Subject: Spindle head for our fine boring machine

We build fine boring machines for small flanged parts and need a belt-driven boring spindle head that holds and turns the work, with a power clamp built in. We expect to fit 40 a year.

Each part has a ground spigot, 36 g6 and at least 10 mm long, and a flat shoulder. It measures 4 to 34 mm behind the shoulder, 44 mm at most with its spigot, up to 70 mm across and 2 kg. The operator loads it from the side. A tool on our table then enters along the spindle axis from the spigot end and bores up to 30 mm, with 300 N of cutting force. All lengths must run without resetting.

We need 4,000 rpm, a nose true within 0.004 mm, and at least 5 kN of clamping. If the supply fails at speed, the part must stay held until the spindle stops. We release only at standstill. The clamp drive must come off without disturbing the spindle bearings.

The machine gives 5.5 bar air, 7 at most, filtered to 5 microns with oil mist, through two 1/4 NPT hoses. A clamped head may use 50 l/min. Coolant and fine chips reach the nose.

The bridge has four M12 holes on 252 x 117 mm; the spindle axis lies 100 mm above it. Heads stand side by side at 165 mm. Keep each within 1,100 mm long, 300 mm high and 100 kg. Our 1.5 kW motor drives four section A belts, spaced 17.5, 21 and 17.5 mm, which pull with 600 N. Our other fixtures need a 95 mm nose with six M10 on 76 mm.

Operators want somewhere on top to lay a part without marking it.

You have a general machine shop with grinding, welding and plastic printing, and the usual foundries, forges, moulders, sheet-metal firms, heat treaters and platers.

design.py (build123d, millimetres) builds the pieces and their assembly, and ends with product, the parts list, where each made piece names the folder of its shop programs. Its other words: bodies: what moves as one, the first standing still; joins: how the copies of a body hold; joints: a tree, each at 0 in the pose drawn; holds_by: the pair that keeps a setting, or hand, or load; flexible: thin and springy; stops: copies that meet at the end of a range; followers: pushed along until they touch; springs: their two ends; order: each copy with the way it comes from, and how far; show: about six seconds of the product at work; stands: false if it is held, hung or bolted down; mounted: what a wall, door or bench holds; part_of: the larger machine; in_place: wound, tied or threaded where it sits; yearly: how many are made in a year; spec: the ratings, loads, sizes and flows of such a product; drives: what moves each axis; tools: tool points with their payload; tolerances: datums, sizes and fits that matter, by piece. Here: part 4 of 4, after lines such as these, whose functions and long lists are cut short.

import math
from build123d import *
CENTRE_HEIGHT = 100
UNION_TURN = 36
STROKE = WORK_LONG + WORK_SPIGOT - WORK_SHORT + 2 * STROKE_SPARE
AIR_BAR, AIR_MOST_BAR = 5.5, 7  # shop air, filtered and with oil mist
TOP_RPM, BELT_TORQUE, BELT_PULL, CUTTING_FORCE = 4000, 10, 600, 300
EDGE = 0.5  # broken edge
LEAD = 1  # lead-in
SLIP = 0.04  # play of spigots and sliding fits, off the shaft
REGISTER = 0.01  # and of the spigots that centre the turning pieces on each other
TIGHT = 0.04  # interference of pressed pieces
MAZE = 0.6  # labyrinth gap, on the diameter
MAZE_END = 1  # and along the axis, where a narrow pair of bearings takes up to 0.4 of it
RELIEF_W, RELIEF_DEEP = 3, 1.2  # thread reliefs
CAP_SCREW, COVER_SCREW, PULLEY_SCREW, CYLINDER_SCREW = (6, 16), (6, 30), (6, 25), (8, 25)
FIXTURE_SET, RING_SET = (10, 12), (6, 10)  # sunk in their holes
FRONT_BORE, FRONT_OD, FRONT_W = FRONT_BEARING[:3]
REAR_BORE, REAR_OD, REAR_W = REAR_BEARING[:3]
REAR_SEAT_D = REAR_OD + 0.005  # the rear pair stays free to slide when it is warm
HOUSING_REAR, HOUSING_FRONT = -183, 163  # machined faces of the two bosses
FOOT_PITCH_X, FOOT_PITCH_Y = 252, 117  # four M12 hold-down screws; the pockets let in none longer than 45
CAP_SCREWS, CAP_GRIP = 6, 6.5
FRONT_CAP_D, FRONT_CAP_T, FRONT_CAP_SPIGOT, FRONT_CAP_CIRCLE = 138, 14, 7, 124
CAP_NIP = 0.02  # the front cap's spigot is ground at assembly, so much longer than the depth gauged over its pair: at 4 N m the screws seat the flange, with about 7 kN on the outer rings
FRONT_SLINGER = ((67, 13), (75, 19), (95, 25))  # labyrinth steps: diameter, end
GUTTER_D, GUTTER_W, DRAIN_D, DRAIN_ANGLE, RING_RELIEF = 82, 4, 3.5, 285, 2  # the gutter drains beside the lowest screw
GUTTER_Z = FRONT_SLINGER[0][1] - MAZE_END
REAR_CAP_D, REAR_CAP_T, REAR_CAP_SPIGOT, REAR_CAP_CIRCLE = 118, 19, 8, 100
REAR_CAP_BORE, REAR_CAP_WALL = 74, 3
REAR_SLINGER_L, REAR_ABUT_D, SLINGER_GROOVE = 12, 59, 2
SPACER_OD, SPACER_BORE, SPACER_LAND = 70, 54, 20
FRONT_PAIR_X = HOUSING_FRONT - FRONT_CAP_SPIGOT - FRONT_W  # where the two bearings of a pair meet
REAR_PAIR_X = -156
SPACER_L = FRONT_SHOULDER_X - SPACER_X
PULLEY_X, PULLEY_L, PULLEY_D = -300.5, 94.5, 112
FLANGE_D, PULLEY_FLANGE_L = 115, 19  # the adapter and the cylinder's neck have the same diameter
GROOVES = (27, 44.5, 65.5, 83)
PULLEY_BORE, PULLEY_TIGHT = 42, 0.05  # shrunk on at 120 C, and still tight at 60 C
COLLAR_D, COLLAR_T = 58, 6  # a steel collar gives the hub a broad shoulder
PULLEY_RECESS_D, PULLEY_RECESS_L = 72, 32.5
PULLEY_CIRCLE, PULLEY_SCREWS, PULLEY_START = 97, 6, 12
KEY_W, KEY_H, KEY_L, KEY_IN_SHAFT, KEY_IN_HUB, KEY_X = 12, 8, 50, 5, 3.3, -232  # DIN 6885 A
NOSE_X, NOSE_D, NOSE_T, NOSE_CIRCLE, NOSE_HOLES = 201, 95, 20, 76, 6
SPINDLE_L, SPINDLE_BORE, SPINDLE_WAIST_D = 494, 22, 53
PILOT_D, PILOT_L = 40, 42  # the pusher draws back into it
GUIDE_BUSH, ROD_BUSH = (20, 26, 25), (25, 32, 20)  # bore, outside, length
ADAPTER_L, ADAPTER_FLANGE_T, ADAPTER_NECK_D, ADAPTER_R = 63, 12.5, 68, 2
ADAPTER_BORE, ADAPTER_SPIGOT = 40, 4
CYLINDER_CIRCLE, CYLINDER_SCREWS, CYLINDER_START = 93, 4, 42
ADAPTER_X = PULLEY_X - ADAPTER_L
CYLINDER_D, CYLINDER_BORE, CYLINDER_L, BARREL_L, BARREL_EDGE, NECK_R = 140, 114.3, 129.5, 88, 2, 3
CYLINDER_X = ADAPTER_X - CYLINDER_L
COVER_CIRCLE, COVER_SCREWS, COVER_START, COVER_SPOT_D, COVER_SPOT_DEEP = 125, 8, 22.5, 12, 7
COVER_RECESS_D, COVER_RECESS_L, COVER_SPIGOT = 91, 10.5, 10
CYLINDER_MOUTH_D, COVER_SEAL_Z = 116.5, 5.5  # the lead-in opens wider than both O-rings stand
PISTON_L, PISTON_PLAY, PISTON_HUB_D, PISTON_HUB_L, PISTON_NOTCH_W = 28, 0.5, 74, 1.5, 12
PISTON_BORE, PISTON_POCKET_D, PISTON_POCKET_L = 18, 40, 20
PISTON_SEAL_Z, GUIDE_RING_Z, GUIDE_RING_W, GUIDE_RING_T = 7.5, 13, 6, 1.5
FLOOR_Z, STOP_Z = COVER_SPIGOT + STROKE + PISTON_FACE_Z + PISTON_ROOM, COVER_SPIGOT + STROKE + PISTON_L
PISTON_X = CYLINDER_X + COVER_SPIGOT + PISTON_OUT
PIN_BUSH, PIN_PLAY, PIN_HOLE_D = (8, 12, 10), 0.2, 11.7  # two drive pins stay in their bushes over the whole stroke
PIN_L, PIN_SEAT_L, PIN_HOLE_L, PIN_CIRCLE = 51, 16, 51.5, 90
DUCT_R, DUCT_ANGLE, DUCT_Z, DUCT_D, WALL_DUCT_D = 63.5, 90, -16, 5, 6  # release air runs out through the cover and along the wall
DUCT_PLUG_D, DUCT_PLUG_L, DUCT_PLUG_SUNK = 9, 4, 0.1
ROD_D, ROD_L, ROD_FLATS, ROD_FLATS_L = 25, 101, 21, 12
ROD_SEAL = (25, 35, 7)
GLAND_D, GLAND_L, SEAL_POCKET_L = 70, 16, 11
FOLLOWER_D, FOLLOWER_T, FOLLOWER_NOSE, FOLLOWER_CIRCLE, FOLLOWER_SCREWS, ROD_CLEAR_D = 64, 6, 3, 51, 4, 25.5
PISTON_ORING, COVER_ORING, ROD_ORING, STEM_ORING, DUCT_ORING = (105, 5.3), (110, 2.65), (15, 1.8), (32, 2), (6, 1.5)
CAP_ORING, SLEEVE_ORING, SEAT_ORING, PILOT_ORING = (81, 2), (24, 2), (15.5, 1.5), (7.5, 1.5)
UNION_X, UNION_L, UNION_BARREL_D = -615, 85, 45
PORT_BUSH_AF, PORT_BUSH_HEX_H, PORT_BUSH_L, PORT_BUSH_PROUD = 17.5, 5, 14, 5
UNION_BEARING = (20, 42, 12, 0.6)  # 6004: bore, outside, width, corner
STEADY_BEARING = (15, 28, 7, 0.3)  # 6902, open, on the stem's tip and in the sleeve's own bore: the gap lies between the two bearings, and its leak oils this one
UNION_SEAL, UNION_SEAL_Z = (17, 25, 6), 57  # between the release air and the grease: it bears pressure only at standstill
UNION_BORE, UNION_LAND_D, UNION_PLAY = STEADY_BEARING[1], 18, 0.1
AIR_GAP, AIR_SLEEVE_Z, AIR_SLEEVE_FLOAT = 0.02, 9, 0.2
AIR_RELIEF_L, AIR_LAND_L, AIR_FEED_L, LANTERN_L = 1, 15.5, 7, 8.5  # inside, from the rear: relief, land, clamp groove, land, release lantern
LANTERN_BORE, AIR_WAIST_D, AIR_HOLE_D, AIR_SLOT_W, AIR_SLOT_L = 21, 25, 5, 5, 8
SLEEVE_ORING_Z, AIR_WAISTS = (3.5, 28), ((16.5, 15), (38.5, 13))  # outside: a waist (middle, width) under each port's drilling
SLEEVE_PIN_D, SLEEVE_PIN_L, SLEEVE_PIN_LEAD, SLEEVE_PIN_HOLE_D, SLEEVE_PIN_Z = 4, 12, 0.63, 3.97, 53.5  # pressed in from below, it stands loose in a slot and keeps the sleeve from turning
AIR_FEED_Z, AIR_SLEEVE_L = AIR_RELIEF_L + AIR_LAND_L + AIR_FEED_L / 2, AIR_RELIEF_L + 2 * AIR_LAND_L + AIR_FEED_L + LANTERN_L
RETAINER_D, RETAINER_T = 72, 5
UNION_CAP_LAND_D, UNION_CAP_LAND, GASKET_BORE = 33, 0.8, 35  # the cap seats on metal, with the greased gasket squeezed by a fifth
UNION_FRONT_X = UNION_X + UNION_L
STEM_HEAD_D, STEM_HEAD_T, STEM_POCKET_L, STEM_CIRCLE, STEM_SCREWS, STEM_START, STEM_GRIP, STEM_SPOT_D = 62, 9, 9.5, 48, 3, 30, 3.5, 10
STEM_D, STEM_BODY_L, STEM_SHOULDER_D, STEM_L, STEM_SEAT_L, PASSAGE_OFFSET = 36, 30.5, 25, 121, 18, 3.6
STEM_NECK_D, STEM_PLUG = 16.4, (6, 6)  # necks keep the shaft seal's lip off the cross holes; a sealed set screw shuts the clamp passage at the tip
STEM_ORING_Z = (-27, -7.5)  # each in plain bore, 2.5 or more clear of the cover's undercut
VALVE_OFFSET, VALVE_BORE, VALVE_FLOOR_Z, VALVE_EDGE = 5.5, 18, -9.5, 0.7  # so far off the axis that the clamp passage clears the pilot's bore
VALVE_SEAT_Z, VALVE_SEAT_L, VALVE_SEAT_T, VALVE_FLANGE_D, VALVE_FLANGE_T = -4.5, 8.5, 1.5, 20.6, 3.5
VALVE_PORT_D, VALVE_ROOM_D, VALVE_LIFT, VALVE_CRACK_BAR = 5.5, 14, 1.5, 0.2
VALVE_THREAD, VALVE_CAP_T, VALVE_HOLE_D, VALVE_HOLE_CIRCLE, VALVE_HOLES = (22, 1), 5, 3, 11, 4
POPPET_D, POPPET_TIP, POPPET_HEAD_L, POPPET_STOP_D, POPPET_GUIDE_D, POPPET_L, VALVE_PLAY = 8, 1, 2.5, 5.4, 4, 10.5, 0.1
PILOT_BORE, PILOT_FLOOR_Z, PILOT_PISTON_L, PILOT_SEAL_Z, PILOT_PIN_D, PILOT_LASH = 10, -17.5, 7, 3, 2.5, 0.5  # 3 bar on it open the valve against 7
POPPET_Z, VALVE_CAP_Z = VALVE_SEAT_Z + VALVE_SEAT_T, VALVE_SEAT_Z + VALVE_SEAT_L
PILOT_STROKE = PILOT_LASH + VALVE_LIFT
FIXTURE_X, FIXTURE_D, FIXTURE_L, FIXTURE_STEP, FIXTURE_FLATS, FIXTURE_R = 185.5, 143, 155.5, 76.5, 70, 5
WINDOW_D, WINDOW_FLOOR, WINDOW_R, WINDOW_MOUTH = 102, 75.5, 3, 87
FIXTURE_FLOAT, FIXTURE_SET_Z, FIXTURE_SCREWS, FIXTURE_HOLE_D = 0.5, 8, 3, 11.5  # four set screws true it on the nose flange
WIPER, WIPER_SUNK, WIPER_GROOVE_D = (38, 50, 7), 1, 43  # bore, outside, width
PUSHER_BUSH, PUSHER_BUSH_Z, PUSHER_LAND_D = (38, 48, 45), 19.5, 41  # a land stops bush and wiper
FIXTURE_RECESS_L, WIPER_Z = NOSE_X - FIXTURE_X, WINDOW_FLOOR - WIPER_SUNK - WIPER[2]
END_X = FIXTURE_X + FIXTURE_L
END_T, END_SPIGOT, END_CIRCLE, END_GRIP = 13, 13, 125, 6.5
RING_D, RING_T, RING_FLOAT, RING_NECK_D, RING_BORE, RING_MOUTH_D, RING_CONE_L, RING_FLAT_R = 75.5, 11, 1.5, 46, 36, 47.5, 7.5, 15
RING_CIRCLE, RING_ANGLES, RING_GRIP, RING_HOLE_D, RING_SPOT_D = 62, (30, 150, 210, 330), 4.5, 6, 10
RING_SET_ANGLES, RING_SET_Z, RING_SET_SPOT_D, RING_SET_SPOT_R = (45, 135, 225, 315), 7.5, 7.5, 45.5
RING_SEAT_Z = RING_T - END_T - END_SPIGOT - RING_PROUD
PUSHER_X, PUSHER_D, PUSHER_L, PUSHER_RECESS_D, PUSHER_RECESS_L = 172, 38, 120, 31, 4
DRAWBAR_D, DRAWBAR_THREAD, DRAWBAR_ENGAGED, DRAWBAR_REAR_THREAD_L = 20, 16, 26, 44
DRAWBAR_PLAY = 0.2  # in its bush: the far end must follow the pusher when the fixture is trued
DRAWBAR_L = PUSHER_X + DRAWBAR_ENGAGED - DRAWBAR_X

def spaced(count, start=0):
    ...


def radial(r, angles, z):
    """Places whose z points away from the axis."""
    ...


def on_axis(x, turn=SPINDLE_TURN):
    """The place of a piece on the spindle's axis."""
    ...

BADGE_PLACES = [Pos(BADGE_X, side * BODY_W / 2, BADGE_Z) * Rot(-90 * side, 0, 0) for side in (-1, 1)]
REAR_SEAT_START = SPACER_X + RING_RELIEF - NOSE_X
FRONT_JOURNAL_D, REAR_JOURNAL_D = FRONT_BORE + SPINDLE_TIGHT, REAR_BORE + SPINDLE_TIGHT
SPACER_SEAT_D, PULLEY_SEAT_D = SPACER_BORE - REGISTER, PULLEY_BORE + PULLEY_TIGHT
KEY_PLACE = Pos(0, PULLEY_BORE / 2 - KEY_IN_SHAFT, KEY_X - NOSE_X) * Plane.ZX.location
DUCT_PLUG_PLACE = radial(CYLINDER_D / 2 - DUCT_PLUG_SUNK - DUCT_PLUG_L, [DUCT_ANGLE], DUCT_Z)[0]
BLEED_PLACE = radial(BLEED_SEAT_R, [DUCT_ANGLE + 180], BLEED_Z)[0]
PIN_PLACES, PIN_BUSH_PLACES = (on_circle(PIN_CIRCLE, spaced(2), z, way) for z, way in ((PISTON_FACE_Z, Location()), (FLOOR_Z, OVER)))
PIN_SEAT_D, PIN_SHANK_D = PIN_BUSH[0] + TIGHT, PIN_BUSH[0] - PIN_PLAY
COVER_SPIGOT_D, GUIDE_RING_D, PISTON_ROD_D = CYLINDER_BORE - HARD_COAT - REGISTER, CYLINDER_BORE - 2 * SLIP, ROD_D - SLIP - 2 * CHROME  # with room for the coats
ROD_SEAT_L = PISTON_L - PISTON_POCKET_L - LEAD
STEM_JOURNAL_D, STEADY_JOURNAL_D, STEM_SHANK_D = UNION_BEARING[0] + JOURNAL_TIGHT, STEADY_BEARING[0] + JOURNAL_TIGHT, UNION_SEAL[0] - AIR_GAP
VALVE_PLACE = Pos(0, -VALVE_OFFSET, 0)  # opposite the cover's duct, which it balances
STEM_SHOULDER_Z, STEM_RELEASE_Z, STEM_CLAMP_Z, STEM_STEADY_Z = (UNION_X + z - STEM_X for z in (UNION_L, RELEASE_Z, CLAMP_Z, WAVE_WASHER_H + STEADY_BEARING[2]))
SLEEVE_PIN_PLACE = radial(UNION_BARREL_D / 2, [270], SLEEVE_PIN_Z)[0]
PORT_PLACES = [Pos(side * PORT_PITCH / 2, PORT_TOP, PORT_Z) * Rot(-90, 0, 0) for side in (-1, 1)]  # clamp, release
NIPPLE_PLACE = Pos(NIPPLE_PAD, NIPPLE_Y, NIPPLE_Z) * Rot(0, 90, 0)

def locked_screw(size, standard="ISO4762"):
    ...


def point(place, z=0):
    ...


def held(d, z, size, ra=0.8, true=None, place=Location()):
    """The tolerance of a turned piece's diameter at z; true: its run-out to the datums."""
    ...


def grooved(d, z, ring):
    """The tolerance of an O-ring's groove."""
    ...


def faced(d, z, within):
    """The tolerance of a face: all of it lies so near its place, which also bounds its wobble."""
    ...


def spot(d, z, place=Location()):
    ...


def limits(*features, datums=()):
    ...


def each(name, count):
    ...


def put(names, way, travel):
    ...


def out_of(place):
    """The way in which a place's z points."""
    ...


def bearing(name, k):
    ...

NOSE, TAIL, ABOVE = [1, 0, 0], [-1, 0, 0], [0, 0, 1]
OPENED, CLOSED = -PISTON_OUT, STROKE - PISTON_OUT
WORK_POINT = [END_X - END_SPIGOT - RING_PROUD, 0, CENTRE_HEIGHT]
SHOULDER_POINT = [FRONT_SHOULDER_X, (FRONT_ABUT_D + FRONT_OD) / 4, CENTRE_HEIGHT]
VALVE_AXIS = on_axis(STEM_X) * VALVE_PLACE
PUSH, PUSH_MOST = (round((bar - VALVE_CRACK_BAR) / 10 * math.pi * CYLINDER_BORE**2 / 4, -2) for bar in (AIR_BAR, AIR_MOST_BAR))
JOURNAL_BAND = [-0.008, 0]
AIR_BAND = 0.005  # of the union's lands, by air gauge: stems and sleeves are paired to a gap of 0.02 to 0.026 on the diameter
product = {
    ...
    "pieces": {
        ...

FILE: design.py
        "Ring set screw": locked_screw(RING_SET, "ISO4026"),
    },
    "bodies": {
        "frame": ["Housing-1"],
        "spindle": [
            "Spindle-1", "Guide bush-1", "Front slinger-1", *each("Front bearing inner ring", 2), "Spacer sleeve-1", *each("Rear bearing inner ring", 2),
            "Rear slinger-1", "Spindle lock nut-1", "Pulley collar-1", "Pulley key-1", "Pulley-1", "Pulley lock nut-1",
            "Adapter-1", *each("Adapter screw", PULLEY_SCREWS), *each("Cylinder screw", CYLINDER_SCREWS), "Cylinder body-1", "Rod bush-1", "Rod seal-1",
            "Seal follower-1", *each("Follower screw", FOLLOWER_SCREWS), "Cylinder cover-1", "Cover O-ring-1", "Duct O-ring-1", "Duct plug-1", "Bleed washer-1", "Bleed screw-1", *each("Cover screw", COVER_SCREWS),
            "Cover dowel-1", *each("Pin bush", 2), "Valve seat-1", "Seat O-ring-1", "Valve spring-1", "Valve cap-1",
            "Union stem-1", "Stem plug-1", *each("Stem O-ring", 2), *each("Stem screw", STEM_SCREWS), "Union bearing inner ring-1", "Union circlip-1", "Steady bearing inner ring-1",
            *each("Rear trim screw", 2), *each("Front trim screw", 2), *each("Set screw tip", 4),
            "Fixture body-1", "Pusher bush-1", "Pusher wiper-1", *each("Fixture washer", FIXTURE_SCREWS), *each("Fixture screw", FIXTURE_SCREWS), *each("Fixture set screw", 4),
            "End plate-1", *each("End plate screw", 4), "Locating ring-1", *each("Ring screw", 4), *each("Ring set screw", 4)],
        "drawbar": [
            "Piston-1", "Piston O-ring-1", "Piston guide ring-1", *each("Drive pin", 2), "Piston rod-1", "Rod O-ring-1", "Piston washer-1", "Piston nut-1",
            "Drawbar-1", "Jam nut-1", "Pusher-1"],
        "union": [
            "Union housing-1", "Union bearing outer ring-1", "Steady bearing outer ring-1", "Bearing retainer-1", *each("Retainer screw", 3), "Rotary seal-1", "Air sleeve-1", *each("Sleeve O-ring", 2),
            "Air sleeve dowel-1", "Wave washer-1", "Union gasket-1", "Union cap-1", *each("Union cap screw", 3), "Union plug-1", *each("Port bush", 2), "Grease nipple-1"],
        "pilot": ["Pilot piston-1", "Pilot O-ring-1"],
        "poppet": ["Valve poppet-1"],
    },
    "joins": [
        *[[name, "Spindle-1", "press"] for name in ["Guide bush-1", "Pulley-1", *each("Front bearing inner ring", 2), *each("Rear bearing inner ring", 2)]],
        *[[name, "Housing-1", "press"] for name in [*each("Badge pin", 4), "Rest pin-1"]],
        *[[name, "Rest plate-1", "weld"] for name in each("Rest post", 2)],  # MAG fillets, 4 mm leg; the beads aren't drawn
        *[["Rest tray-1", name, "glue"] for name in each("Rest post", 2)],
        *[[name, "Cylinder body-1", "press"] for name in ["Rod bush-1", "Cover dowel-1", *each("Pin bush", 2)]],
        *[[name, "Piston-1", "press"] for name in each("Drive pin", 2)],
        ["Duct plug-1", "Cylinder cover-1", "press"],
        *[[name, "Union stem-1", "press"] for name in ["Union bearing inner ring-1", "Steady bearing inner ring-1"]],
        *[[name, "Union housing-1", "press"] for name in ["Grease nipple-1", "Air sleeve dowel-1"]],
        *[[name, "Fixture body-1", "press"] for name in ["Pusher bush-1", "Pusher wiper-1"]],
    ],
    "joints": [
        {"name": "spindle", "type": "hinge", "on": "frame", "moves": "spindle", "at": [FRONT_PAIR_X, 0, CENTRE_HEIGHT], "axis": NOSE},
        {"name": "drawbar", "type": "slide", "on": "spindle", "moves": "drawbar", "at": [PISTON_X, 0, CENTRE_HEIGHT], "axis": NOSE, "range": [OPENED, CLOSED]},
        # In use the host's two hoses hold the union still; without them, only its seal's drag holds it on the stem
        {"name": "union", "type": "hinge", "on": "spindle", "moves": "union", "at": [UNION_FRONT_X, 0, CENTRE_HEIGHT], "axis": NOSE, "holds_by": ["Rotary seal-1", "Union stem-1"]},
        {"name": "pilot", "type": "slide", "on": "spindle", "moves": "pilot", "at": point(VALVE_AXIS, PILOT_FLOOR_Z), "axis": NOSE, "range": [0, PILOT_STROKE], "holds_by": "load"},
        {"name": "poppet", "type": "slide", "on": "spindle", "moves": "poppet", "at": point(VALVE_AXIS, POPPET_Z), "axis": NOSE, "range": [0, VALVE_LIFT]},
    ],
    "stops": [
        {"joint": "drawbar", "at": OPENED, "between": ["Piston-1", "Cylinder cover-1"]},
        {"joint": "drawbar", "at": CLOSED, "between": ["Piston-1", "Cylinder body-1"]},
        {"joint": "pilot", "at": 0, "between": ["Pilot piston-1", "Union stem-1"]},
        {"joint": "poppet", "at": 0, "between": ["Valve poppet-1", "Valve seat-1"]},
        {"joint": "poppet", "at": VALVE_LIFT, "between": ["Valve poppet-1", "Valve cap-1"]},
    ],
    "followers": [{"joint": "poppet", "between": ["Valve poppet-1", "Pilot piston-1"], "toward": -1}],
    "springs": [{"copy": "Valve spring-1", "from": ["poppet", point(VALVE_AXIS, POPPET_Z + POPPET_HEAD_L)], "to": ["spindle", point(VALVE_AXIS, VALVE_CAP_Z)]}],
    # The unit has no electrics. The host machine's motor turns the pulley by belts; its 5/2 valve feeds one port and exhausts the other:
    # air filtered to 5 microns, with oil mist (ISO VG 32), at 5.5 bar, 7 at most, and release air only at standstill.
    # If the supply, a hose or the union fails, the lock valve keeps the clamp while the host's pressure switch stops the spindle. The host guards all that turns.
    # The forces are the pressure behind the lock valve times the bore's area; the seals' drag takes about 4% off them
    "drives": [{"joint": "drawbar", "by": ["Cylinder body-1", "Piston-1"], "rated": PUSH, "peak": PUSH_MOST, "speed": 60, "brake": False}],
    "tools": [{"on": "Locating ring-1", "at": WORK_POINT, "payload_kg": 2}],
    "tolerances": {
        # The two seats give the axis. The front pair's shoulder runs true to it within 0.004, and the cap's face is ground with it.
        "Housing": limits(*[{"at": [x, 0, CENTRE_HEIGHT], "size": size, "position": 0.015, "ra": 0.8} for x, size in ((FRONT_PAIR_X, "JS5"), (REAR_PAIR_X, "H5"))],
                          {"at": SHOULDER_POINT, "place": 0.002, "ra": 0.8}, {"at": [HOUSING_FRONT, FRONT_CAP_CIRCLE / 2, CENTRE_HEIGHT], "place": 0.005, "ra": 0.8},
                          *[{"at": [side * FOOT_PITCH_X / 2, 0, 0], "place": 0.02} for side in (-1, 1)],
                          datums=[[FRONT_PAIR_X, FRONT_OD / 2, CENTRE_HEIGHT], [REAR_PAIR_X, REAR_SEAT_D / 2, CENTRE_HEIGHT], SHOULDER_POINT]),
        "Front cap": limits(held(FRONT_OD - SLIP, FRONT_CAP_SPIGOT - LEAD, "h7", 1.6), grooved(FRONT_OD - SLIP, FRONT_CAP_SPIGOT / 2, CAP_ORING), faced(FRONT_OD - RELIEF_W, 0, 0.005),
                            *[held(d + MAZE, z, "H9", 1.6, 0.05) for (d, _), z in zip(FRONT_SLINGER, (GUTTER_Z / 2, GUTTER_Z + GUTTER_W + LEAD, FRONT_CAP_SPIGOT + FRONT_CAP_T - LEAD))],
                            *[faced(d + RELIEF_W, end - MAZE_END, 0.05) for d, end in FRONT_SLINGER[:2]],
                            datums=[spot(FRONT_CAP_CIRCLE, FRONT_CAP_SPIGOT + CAP_NIP), spot(FRONT_OD - SLIP, FRONT_CAP_SPIGOT - LEAD)]),
        "Rear cap": limits(held(REAR_OD - SLIP, REAR_CAP_SPIGOT / 2, "h7", 1.6), held(REAR_CAP_BORE, 0, "H9", 1.6, 0.05), held(COLLAR_D + MAZE, LEAD - REAR_CAP_T, "H9", 1.6, 0.05),
                           datums=[spot(REAR_CAP_CIRCLE, 0), spot(REAR_OD - SLIP, REAR_CAP_SPIGOT / 2)]),
        # On its own bearings, the nose's rim and face run true within 0.0025.
        "Spindle": limits(held(FRONT_JOURNAL_D, FRONT_PAIR_X - NOSE_X, JOURNAL_BAND, 0.4, 0.002), held(REAR_JOURNAL_D, REAR_PAIR_X - NOSE_X, JOURNAL_BAND, 0.4, 0.002),
                          held(NOSE_D, -NOSE_T / 2, "h6", 0.4, 0.002), faced(PILOT_D + NOSE_T, 0, 0.003), faced(NOSE_D - 2 * RING_RELIEF, -NOSE_T, 0.003),
                          held(PULLEY_SEAT_D, KEY_X - NOSE_X, "h5", 0.4, 0.005), held(SPACER_SEAT_D, REAR_SEAT_START + SPACER_LAND / 2, "h5", 0.4, 0.005),
                          held(GUIDE_BUSH[1], GUIDE_BUSH[2] / 2 - SPINDLE_L, "H7", true=0.02),
                          datums=[spot(FRONT_JOURNAL_D, FRONT_PAIR_X - NOSE_X), spot(REAR_JOURNAL_D, REAR_PAIR_X - NOSE_X), [0, NOSE_CIRCLE / 2, 0]]),
        "Front slinger": limits(held(FRONT_BORE + SLIP, GUTTER_Z, "H7"), *[held(d, end - RING_RELIEF, "h9", 1.6, 0.03) for d, end in FRONT_SLINGER], faced(NOSE_CIRCLE, FRONT_SLINGER[-1][1], 0.002),
                                *[faced(d + RELIEF_W, end, 0.05) for d, end in FRONT_SLINGER[:2]], datums=[spot(FRONT_BORE + RELIEF_W, 0), spot(FRONT_BORE + SLIP, GUTTER_Z)]),
        "Rear slinger": limits(held(REAR_BORE + SLIP, REAR_SLINGER_L / 2, "H7"), held(REAR_CAP_BORE - MAZE, LEAD, "h9", 1.6, 0.03), faced(REAR_ABUT_D - RELIEF_W, REAR_SLINGER_L, 0.002),
                               datums=[spot(REAR_ABUT_D, 0), spot(REAR_BORE + SLIP, REAR_SLINGER_L / 2)]),
        "Spacer sleeve": limits(held(SPACER_BORE, SPACER_LAND / 2, "H6"), held(FRONT_BORE + REGISTER, SPACER_L - SPACER_LAND / 2, "H6", true=0.02), faced(FRONT_BORE + RELIEF_W, SPACER_L, 0.002),
                                datums=[spot(SPACER_BORE + RELIEF_W, 0), spot(SPACER_BORE, SPACER_LAND / 2)]),
        "Pulley collar": limits(held(PULLEY_SEAT_D + SLIP, COLLAR_T / 2, "H7"), held(COLLAR_D, COLLAR_T / 2, "h9", 1.6), faced(REAR_BORE, COLLAR_T, 0.005), datums=[spot(REAR_BORE, 0)]),
        "Pulley": limits(held(PULLEY_BORE, PULLEY_L / 2, "H6"), held(PULLEY_RECESS_D, ADAPTER_SPIGOT, "H6", true=0.01),
                         datums=[spot(PULLEY_BORE, PULLEY_L / 2), spot(FLANGE_D - 2 * RELIEF_W, 0)]),
        "Adapter": limits(held(PULLEY_RECESS_D - REGISTER, ADAPTER_L + ADAPTER_SPIGOT / 2, "h6"), held(GLAND_D - REGISTER, -ADAPTER_SPIGOT / 2, "h6", true=0.01), faced(FLANGE_D - RELIEF_W, 0, 0.01),
                          datums=[spot(FLANGE_D - RELIEF_W, ADAPTER_L), spot(PULLEY_RECESS_D - REGISTER, ADAPTER_L + ADAPTER_SPIGOT / 2)]),
        "Cylinder body": limits(held(GLAND_D, CYLINDER_L - ADAPTER_SPIGOT, "H6"), held(CYLINDER_BORE, FLOOR_Z / 2, "H7", 0.4, 0.02), held(ROD_BUSH[1], STOP_Z + ROD_BUSH[2] / 2, "H7", 1.6, 0.02),
                                held(ROD_SEAL[1], CYLINDER_L - GLAND_L - SEAL_POCKET_L / 2, "H9", 1.6), *[held(PIN_BUSH[1], -PIN_BUSH[2] / 2, "H7", 1.6, 0.05, place) for place in PIN_BUSH_PLACES],
                                datums=[spot(FLANGE_D - RELIEF_W, CYLINDER_L), spot(GLAND_D, CYLINDER_L - ADAPTER_SPIGOT)]),
        "Seal follower": limits(held(ROD_SEAL[1] - SLIP, -FOLLOWER_NOSE / 2, "h8", 1.6), held(ROD_CLEAR_D, 0, "H9", 1.6)),
        "Cylinder cover": limits(held(COVER_SPIGOT_D, COVER_SPIGOT - RING_RELIEF, "h6"), grooved(COVER_SPIGOT_D, COVER_SEAL_Z, COVER_ORING), held(STEM_D, DUCT_Z / 2, "H7", true=0.01),
                                 held(DUCT_PLUG_D, DUCT_PLUG_L / 2, "H6", 1.6, place=DUCT_PLUG_PLACE), datums=[spot(COVER_CIRCLE, 0), spot(COVER_SPIGOT_D, COVER_SPIGOT - RING_RELIEF)]),
        "Duct plug": limits(held(DUCT_PLUG_D + TIGHT, DUCT_PLUG_L / 2, "h6", 1.6)),

        "Piston": limits(held(PISTON_BORE, PISTON_L - ROD_SEAT_L / 2, "H7"), held(GUIDE_RING_D - 2 * GUIDE_RING_T, GUIDE_RING_Z + GUIDE_RING_W / 2, "h7", 1.6, 0.02),
                         grooved(CYLINDER_BORE, PISTON_SEAL_Z, PISTON_ORING), held(CYLINDER_BORE - PISTON_PLAY, GUIDE_RING_Z - LEAD, "h9", 1.6),
                         *[held(PIN_BUSH[0], -PIN_SEAT_L / 2, "H6", 1.6, 0.05, place) for place in PIN_PLACES],
                         datums=[spot(PISTON_POCKET_D, PISTON_L), spot(PISTON_BORE, PISTON_L - ROD_SEAT_L / 2)]),
        "Drive pin": limits(held(PIN_SEAT_D, -PIN_SEAT_L / 2, "h6"), held(PIN_SHANK_D, PIN_L / 2, "h8")),
        "Piston rod": limits(held(PISTON_ROD_D, ROD_L / 2, "h6", 0.2), held(PISTON_BORE - SLIP, -RING_RELIEF, "h7", true=0.02), grooved(PISTON_BORE - SLIP, -ROD_SEAT_L / 2, ROD_ORING),
                             datums=[spot(PISTON_ROD_D, ROD_L / 2)]),
        "Drawbar": limits(held(DRAWBAR_D - DRAWBAR_PLAY, DRAWBAR_L / 2, "h8", 0.4)),
        "Union stem": limits(held(STEM_D - REGISTER, -RELIEF_W - LEAD, "h6", true=0.01), held(STEM_JOURNAL_D, STEM_SHOULDER_Z - UNION_BEARING[2] / 2, JOURNAL_BAND, 0.4),
                             held(STEADY_JOURNAL_D, STEM_STEADY_Z - STEADY_BEARING[2] / 2, JOURNAL_BAND, 0.4, 0.005), faced(STEM_NECK_D - EDGE, STEM_STEADY_Z, 0.05),
                             *[held(STEM_SHANK_D, STEM_CLAMP_Z + side * (AIR_FEED_L + AIR_LAND_L) / 2, [-AIR_BAND, 0], 0.2, 0.005) for side in (-1, 1)],
                             held(STEM_SHANK_D, STEM_RELEASE_Z + LANTERN_L, "h6", 0.2), *[grooved(STEM_D - REGISTER, z, STEM_ORING) for z in STEM_ORING_Z],
                             held(VALVE_BORE, VALVE_SEAT_Z, "H8", place=VALVE_PLACE), held(PILOT_BORE, PILOT_FLOOR_Z + PILOT_SEAL_Z, "H8", place=VALVE_PLACE),
                             datums=[spot(STEM_HEAD_D - RELIEF_W, 0), spot(STEM_JOURNAL_D, STEM_SHOULDER_Z - UNION_BEARING[2] / 2)]),
        "Valve seat": limits(held(VALVE_BORE - SLIP, LEAD, "h8", 1.6), grooved(VALVE_BORE - SLIP, (VALVE_SEAT_L - VALVE_FLANGE_T) / 2, SEAT_ORING), held(VALVE_PORT_D, VALVE_SEAT_T / 2, "H8")),
        "Pilot piston": limits(held(PILOT_BORE - SLIP, LEAD, "h8"), grooved(PILOT_BORE - SLIP, PILOT_SEAL_Z, PILOT_ORING)),
        "Valve poppet": limits(held(POPPET_GUIDE_D - VALVE_PLAY, POPPET_L - RING_RELIEF, "h10", 1.6)),
        "Valve cap": limits(held(POPPET_GUIDE_D, VALVE_CAP_T / 2, "H8")),
        "Union housing": limits(held(UNION_BEARING[1], UNION_L - UNION_BEARING[2] / 2, "H6", 1.6), *[held(UNION_BORE, AIR_SLEEVE_Z + z, "H6", 0.8, 0.02) for z in SLEEVE_ORING_Z],
                                held(UNION_SEAL[1], UNION_SEAL_Z + UNION_SEAL[2] / 2, "H8", 1.6, 0.05), held(SLEEVE_PIN_HOLE_D, -SLEEVE_PIN_D, "H7", 1.6, place=SLEEVE_PIN_PLACE),
                                faced(UNION_CAP_LAND_D, 0, 0.1), faced(UNION_BORE - LEAD, UNION_SEAL_Z, 0.05),
                                datums=[spot(RETAINER_D, UNION_L), spot(UNION_BEARING[1], UNION_L - UNION_BEARING[2] / 2)]),
        "Air sleeve": limits(*[held(UNION_SEAL[0], AIR_FEED_Z + side * (AIR_FEED_L + AIR_LAND_L) / 2, [0, AIR_BAND], 0.2) for side in (-1, 1)],
                             held(UNION_BORE - AIR_SLEEVE_FLOAT, SLEEVE_ORING_Z[0] + RELIEF_W, "h8", 1.6, 0.02),
                             *[{**grooved(UNION_BORE, z, SLEEVE_ORING), "position": 0.01} for z in SLEEVE_ORING_Z],
                             {"at": spot(LANTERN_BORE + RELIEF_W, AIR_SLEEVE_L, Rot(0, 0, 45)), "place": 0.05}, datums=[spot(UNION_SEAL[0], AIR_LAND_L / 2), spot(LANTERN_BORE + RELIEF_W, 0)]),
        # The cheeks' ends carry the end plate, and with it the work's seat: they are parallel to the face on the spindle's nose.
        "Fixture body": limits(held(PUSHER_BUSH[1], PUSHER_BUSH_Z + PUSHER_BUSH[2] / 2, "H7", 1.6), held(WIPER[1], WIPER_Z + WIPER[2] / 2, "H8", 1.6, 0.05),
                               held(WINDOW_D, FIXTURE_L - END_SPIGOT / 2, "H7", 1.6, 0.03), held(NOSE_D + FIXTURE_FLOAT, LEAD, "H9", 1.6),
                               *[{**faced(side * END_CIRCLE, FIXTURE_L, 0.005), "ra": 0.8} for side in (-1, 1)],
                               datums=[[0, NOSE_CIRCLE / 2, FIXTURE_RECESS_L], spot(PUSHER_BUSH[1], PUSHER_BUSH_Z + PUSHER_BUSH[2] / 2)]),
        "Pusher": limits(held(PUSHER_D - SLIP, PUSHER_L / 2, "h6", 0.4)),
        "End plate": limits(held(WINDOW_D - REGISTER, -END_SPIGOT / 2, "h7", 1.6), faced(RING_D - LEAD, END_T - RING_T, 0.01),
                            datums=[spot(END_CIRCLE, 0), spot(WINDOW_D - REGISTER, -END_SPIGOT / 2)]),
        "Locating ring": limits(held(RING_BORE, RING_SEAT_Z / 2, "H5", 0.4), faced(RING_NECK_D - RELIEF_W, RING_SEAT_Z, 0.005), datums=[spot(RING_CIRCLE, 0), spot(RING_BORE, RING_SEAT_Z / 2)]),
    },
    "stands": False,
    "mounted": ["Housing-1"],
    "order": [
        {"put": ["Housing-1"]},
        {"group": "shaft", "steps": [
            {"put": ["Spindle-1"]},
            put("Guide bush-1", TAIL, 40),  # all sintered bushes go in on a mandrel, which sizes their bores to H7
            put("Front slinger-1", TAIL, SPINDLE_L),
            put("Front cap-1", TAIL, SPINDLE_L),
            put("Front cap O-ring-1", TAIL, SPINDLE_L),
            put(bearing("Front", 1), TAIL, SPINDLE_L),
            put(bearing("Front", 2), TAIL, SPINDLE_L),
            put("Spacer sleeve-1", TAIL, SPINDLE_L)]},
        put("@shaft", NOSE, SPINDLE_L),
        put(each("Front cap screw", CAP_SCREWS), NOSE, 50),  # crosswise, to 4 N m
        put(bearing("Rear", 1), TAIL, 170),
        put(bearing("Rear", 2), TAIL, 170),
        put("Rear slinger-1", TAIL, 140),
        put("Spindle lock nut-1", TAIL, 130),
        put("Rear cap-1", TAIL, 130),
        put(each("Rear cap screw", CAP_SCREWS), TAIL, 40),
        put("Pulley collar-1", TAIL, 110),
        put("Pulley key-1", out_of(on_axis(NOSE_X) * KEY_PLACE), 30),
        put("Pulley-1", TAIL, 110),  # hot; the nut is tightened again once it has cooled
        put("Pulley lock nut-1", TAIL, 50),
        {"group": "piston", "steps": [
            {"put": ["Piston rod-1"]},
            put("Rod O-ring-1", TAIL, 40),
            put("Piston-1", TAIL, 50),
            put("Piston washer-1", TAIL, 30),
            put("Piston nut-1", TAIL, 30),  # to 80 N m, which the aluminium under the rod's shoulder bears
            put(each("Drive pin", 2), NOSE, 30),
            put("Piston O-ring-1", TAIL, 40),
            {"put": ["Piston guide ring-1"], "in_place": "wound"}]},  # a cut strip, laid once round its groove
        {"group": "stem", "steps": [
            {"put": ["Union stem-1"]},
            put("Stem plug-1", TAIL, 20),  # flush; the thread lock seals it
            {"group": "pilot", "steps": [{"put": ["Pilot piston-1"]}, put("Pilot O-ring-1", NOSE, 20)]},
            put("@pilot", NOSE, 40),
            {"group": "seat", "steps": [{"put": ["Valve seat-1"]}, put("Seat O-ring-1", TAIL, 20)]},
            put("@seat", NOSE, 30),
            put("Valve poppet-1", NOSE, 30),
            put("Valve spring-1", NOSE, 30),
            put("Valve cap-1", NOSE, 30),  # with thread lock
            put("Stem O-ring-2", TAIL, 130),
            put("Stem O-ring-1", TAIL, 110)]},
        {"group": "cover", "steps": [
            {"put": ["Cylinder cover-1"]},
            put("Duct plug-1", out_of(on_axis(CYLINDER_X) * DUCT_PLUG_PLACE), 20),
            *[put(name, out_of(on_axis(CYLINDER_X) * BLEED_PLACE), 40) for name in ("Bleed washer-1", "Bleed screw-1")],
            put("@stem", NOSE, 140),
            put(each("Stem screw", STEM_SCREWS), NOSE, 30),
            put("Cover O-ring-1", NOSE, 20),
            put("Duct O-ring-1", NOSE, 20)]},
        {"group": "actuator", "steps": [
            {"put": ["Cylinder body-1"]},
            put("Rod bush-1", TAIL, 110),
            put(each("Pin bush", 2), TAIL, 110),
            put("Cover dowel-1", TAIL, 30),
            put("@piston", TAIL, 160),
            put("Rod seal-1", NOSE, 60),
            put("Seal follower-1", NOSE, 50),
            put(each("Follower screw", FOLLOWER_SCREWS), NOSE, 50),
            put("@cover", TAIL, 40),
            put(each("Cover screw", COVER_SCREWS), TAIL, 60),
            put("Bearing retainer-1", TAIL, 100),
            put(bearing("Union", 1), TAIL, 90),
            put("Union circlip-1", TAIL, 80),
            {"group": "union", "steps": [
                {"put": ["Union housing-1"]},
                put("Rotary seal-1", TAIL, 80),
                put("Air sleeve dowel-1", out_of(on_axis(UNION_X, UNION_TURN) * SLEEVE_PIN_PLACE), 20)]},  # flush with the barrel
            put("@union", TAIL, 90),  # the stem enters the seal from its heel
            put(each("Retainer screw", 3), TAIL, 100),
            {"group": "sleeve", "steps": [{"put": ["Air sleeve-1"]}, put("Sleeve O-ring-2", TAIL, 40), put("Sleeve O-ring-1", TAIL, 20)]},
            put("@sleeve", TAIL, 70),  # oiled, with a slot toward the pin
            put(bearing("Steady", 1), TAIL, 20),  # pressed on by its inner ring
            put("Wave washer-1", TAIL, 20),
            put("Union gasket-1", TAIL, 20),
            put("Union cap-1", TAIL, 20),
            put(each("Union cap screw", 3), TAIL, 30),
            put("Union plug-1", TAIL, 20),  # all pipe threads with sealant
            put(each("Port bush", 2), out_of(on_axis(UNION_X, UNION_TURN) * PORT_PLACES[0]), 30),
            put("Grease nipple-1", out_of(on_axis(UNION_X, UNION_TURN) * NIPPLE_PLACE), 20),
            {"group": "bar", "steps": [{"put": ["Drawbar-1"]}, put("Jam nut-1", TAIL, 50)]},
            put("@bar", NOSE, 40),  # locked once, at the length gauged on the head that opens the fixture to 45 +-0.2
            put("Adapter-1", NOSE, DRAWBAR_L),
            *[{"put": [name], "path": [[CYLINDER_SCREW[1] + LEAD, 0, 0], [40 * v for v in out_of(on_axis(ADAPTER_X) * place)]]}
              for name, place in zip(each("Cylinder screw", CYLINDER_SCREWS), radial(0, spaced(CYLINDER_SCREWS, CYLINDER_START), 0))]]},
        put("@actuator", TAIL, DRAWBAR_L),  # the barrel is to run true within 0.03
        *[{"put": [name], "path": [[-PULLEY_SCREW[1] - LEAD, 0, 0], [40 * v for v in out_of(on_axis(ADAPTER_X) * place)]]}
          for name, place in zip(each("Adapter screw", PULLEY_SCREWS), radial(0, spaced(PULLEY_SCREWS, PULLEY_START), 0))],
        put("Pusher-1", NOSE, 40),  # with thread lock; it is tightened with the piston forward, by a hexagon key against the held pulley
        {"group": "fixture", "steps": [{"put": ["Fixture body-1"]}, put("Pusher bush-1", TAIL, 90), put("Pusher wiper-1", NOSE, 100)]},
        put("@fixture", NOSE, 120),
        put(each("Fixture washer", FIXTURE_SCREWS), NOSE, 90),
        put(each("Fixture screw", FIXTURE_SCREWS), NOSE, 170),
        *[put([name, tip], out_of(on_axis(FIXTURE_X) * place), 40) for name, tip, place in zip(each("Fixture set screw", 4), each("Set screw tip", 4), radial(0, spaced(4), 0))],
        put("End plate-1", NOSE, 30),
        put(each("End plate screw", 4), NOSE, 40),
        put("Locating ring-1", NOSE, 40),
        put(each("Ring screw", 4), NOSE, 30),
        *[put(name, out_of(on_axis(END_X) * place), 30) for name, place in zip(each("Ring set screw", 4), radial(0, RING_SET_ANGLES, 0))],
        # Once fixture and ring are trued, the whole rotor is balanced on its own bearings to G2.5 (100 g mm in each of two planes), and its joints are marked.
        put(each("Rear trim screw", 2), TAIL, 20),
        {"put": each("Front trim screw", 2), "path": [[-20, 0, 0], [FIXTURE_FLATS * v for v in out_of(on_axis(END_X) * radial(0, [90], 0)[0])]]},  # through the window
        put("Data plate-1", ABOVE, 20),
        put("Data plate washer-1", ABOVE, 20),
        put("Data plate screw-1", ABOVE, 30),
        put("Housing plug-1", ABOVE, 30),
        *[put(name, out_of(place), 20) for name, place in zip(each("Badge", 2), BADGE_PLACES)],
        put(["Badge pin-1", "Badge pin-2"], out_of(BADGE_PLACES[0]), 20),
        put(["Badge pin-3", "Badge pin-4"], out_of(BADGE_PLACES[1]), 20),
        put("Rest pin-1", ABOVE, 30),
        {"group": "rest", "steps": [{"put": ["Rest plate-1"]}, put(each("Rest post", 2), ABOVE, 20)]},
        put("@rest", ABOVE, 20),
        put("Rest screw-1", ABOVE, 80),
        put("Rest tray-1", ABOVE, 60),
    ],
    "show": [
        {"move": {"drawbar": OPENED}, "seconds": 0.4},
        {"move": {"drawbar": CLOSED}, "seconds": 1.2},
        {"move": {"spindle": 1080, "union": -1080}, "seconds": 3.6, "steady": True},
        {"move": {"pilot": PILOT_STROKE}, "seconds": 0.2},
        {"move": {"drawbar": 0}, "seconds": 1},
    ],
    "spec": {
        "size": [983, 148, 260],
        "grams": 86000,
        "rpm": TOP_RPM,
        "mates": [["Port bush-1", "1/4 NPT"], ["Port bush-2", "1/4 NPT"], ["Spindle-1", f"PCD {NOSE_CIRCLE}"],
                  ["Spindle-1", f"keyed shaft {PULLEY_BORE}", point(on_axis(KEY_X)), TAIL], ["Pulley-1", f"keyed hub {PULLEY_BORE}"],
                  ["Pulley-1", "V pulley, section A"], ["Housing-1", f"holes {FOOT_PITCH_X} x {FOOT_PITCH_Y}"]],
        "work": [{"drive": "drawbar", "by": "fluid", "out": "drawbar", "travel": STROKE, "newtons": 5000, "rated": PUSH},
                 {"drive": "spindle", "by": "motor", "out": "spindle", "travel": 360, "newtons": CUTTING_FORCE * RING_BORE / 2, "rated": 1000 * BELT_TORQUE}],  # the host's, by belts
        "loads": [{"on": "Locating ring-1", "newtons": PUSH, "way": NOSE, "at": WORK_POINT},
                  {"on": "Locating ring-1", "newtons": CUTTING_FORCE, "way": [0, 0, -1], "at": WORK_POINT},
                  {"on": "Pulley-1", "newtons": BELT_PULL, "way": [0, 0, -1], "at": [PULLEY_X + sum(GROOVES) / len(GROOVES), 0, CENTRE_HEIGHT]},
                  {"joint": "spindle", "newton_metres": BELT_TORQUE},
                  {"in": "Cylinder body-1", "bar": AIR_MOST_BAR}],
        "flows": [{"of": "air", "bar": AIR_BAR, "in": point(on_axis(UNION_X, UNION_TURN) * PORT_PLACES[0], PORT_BUSH_PROUD), "bore": 4,
                   "out": point(on_axis(PISTON_X) * Pos(0, PIN_CIRCLE / 2, PISTON_HUB_L / 2)), "open": {"pilot": PILOT_STROKE, "poppet": VALVE_LIFT}, "shut": {"pilot": 0, "poppet": 0}},
                  {"of": "air", "bar": AIR_BAR, "in": point(on_axis(UNION_X, UNION_TURN) * PORT_PLACES[1], PORT_BUSH_PROUD), "bore": 4,
                   "out": point(on_axis(CYLINDER_X) * Pos(0, PIN_CIRCLE / 2, FLOOR_Z - STROKE / 2))}],
    },
}
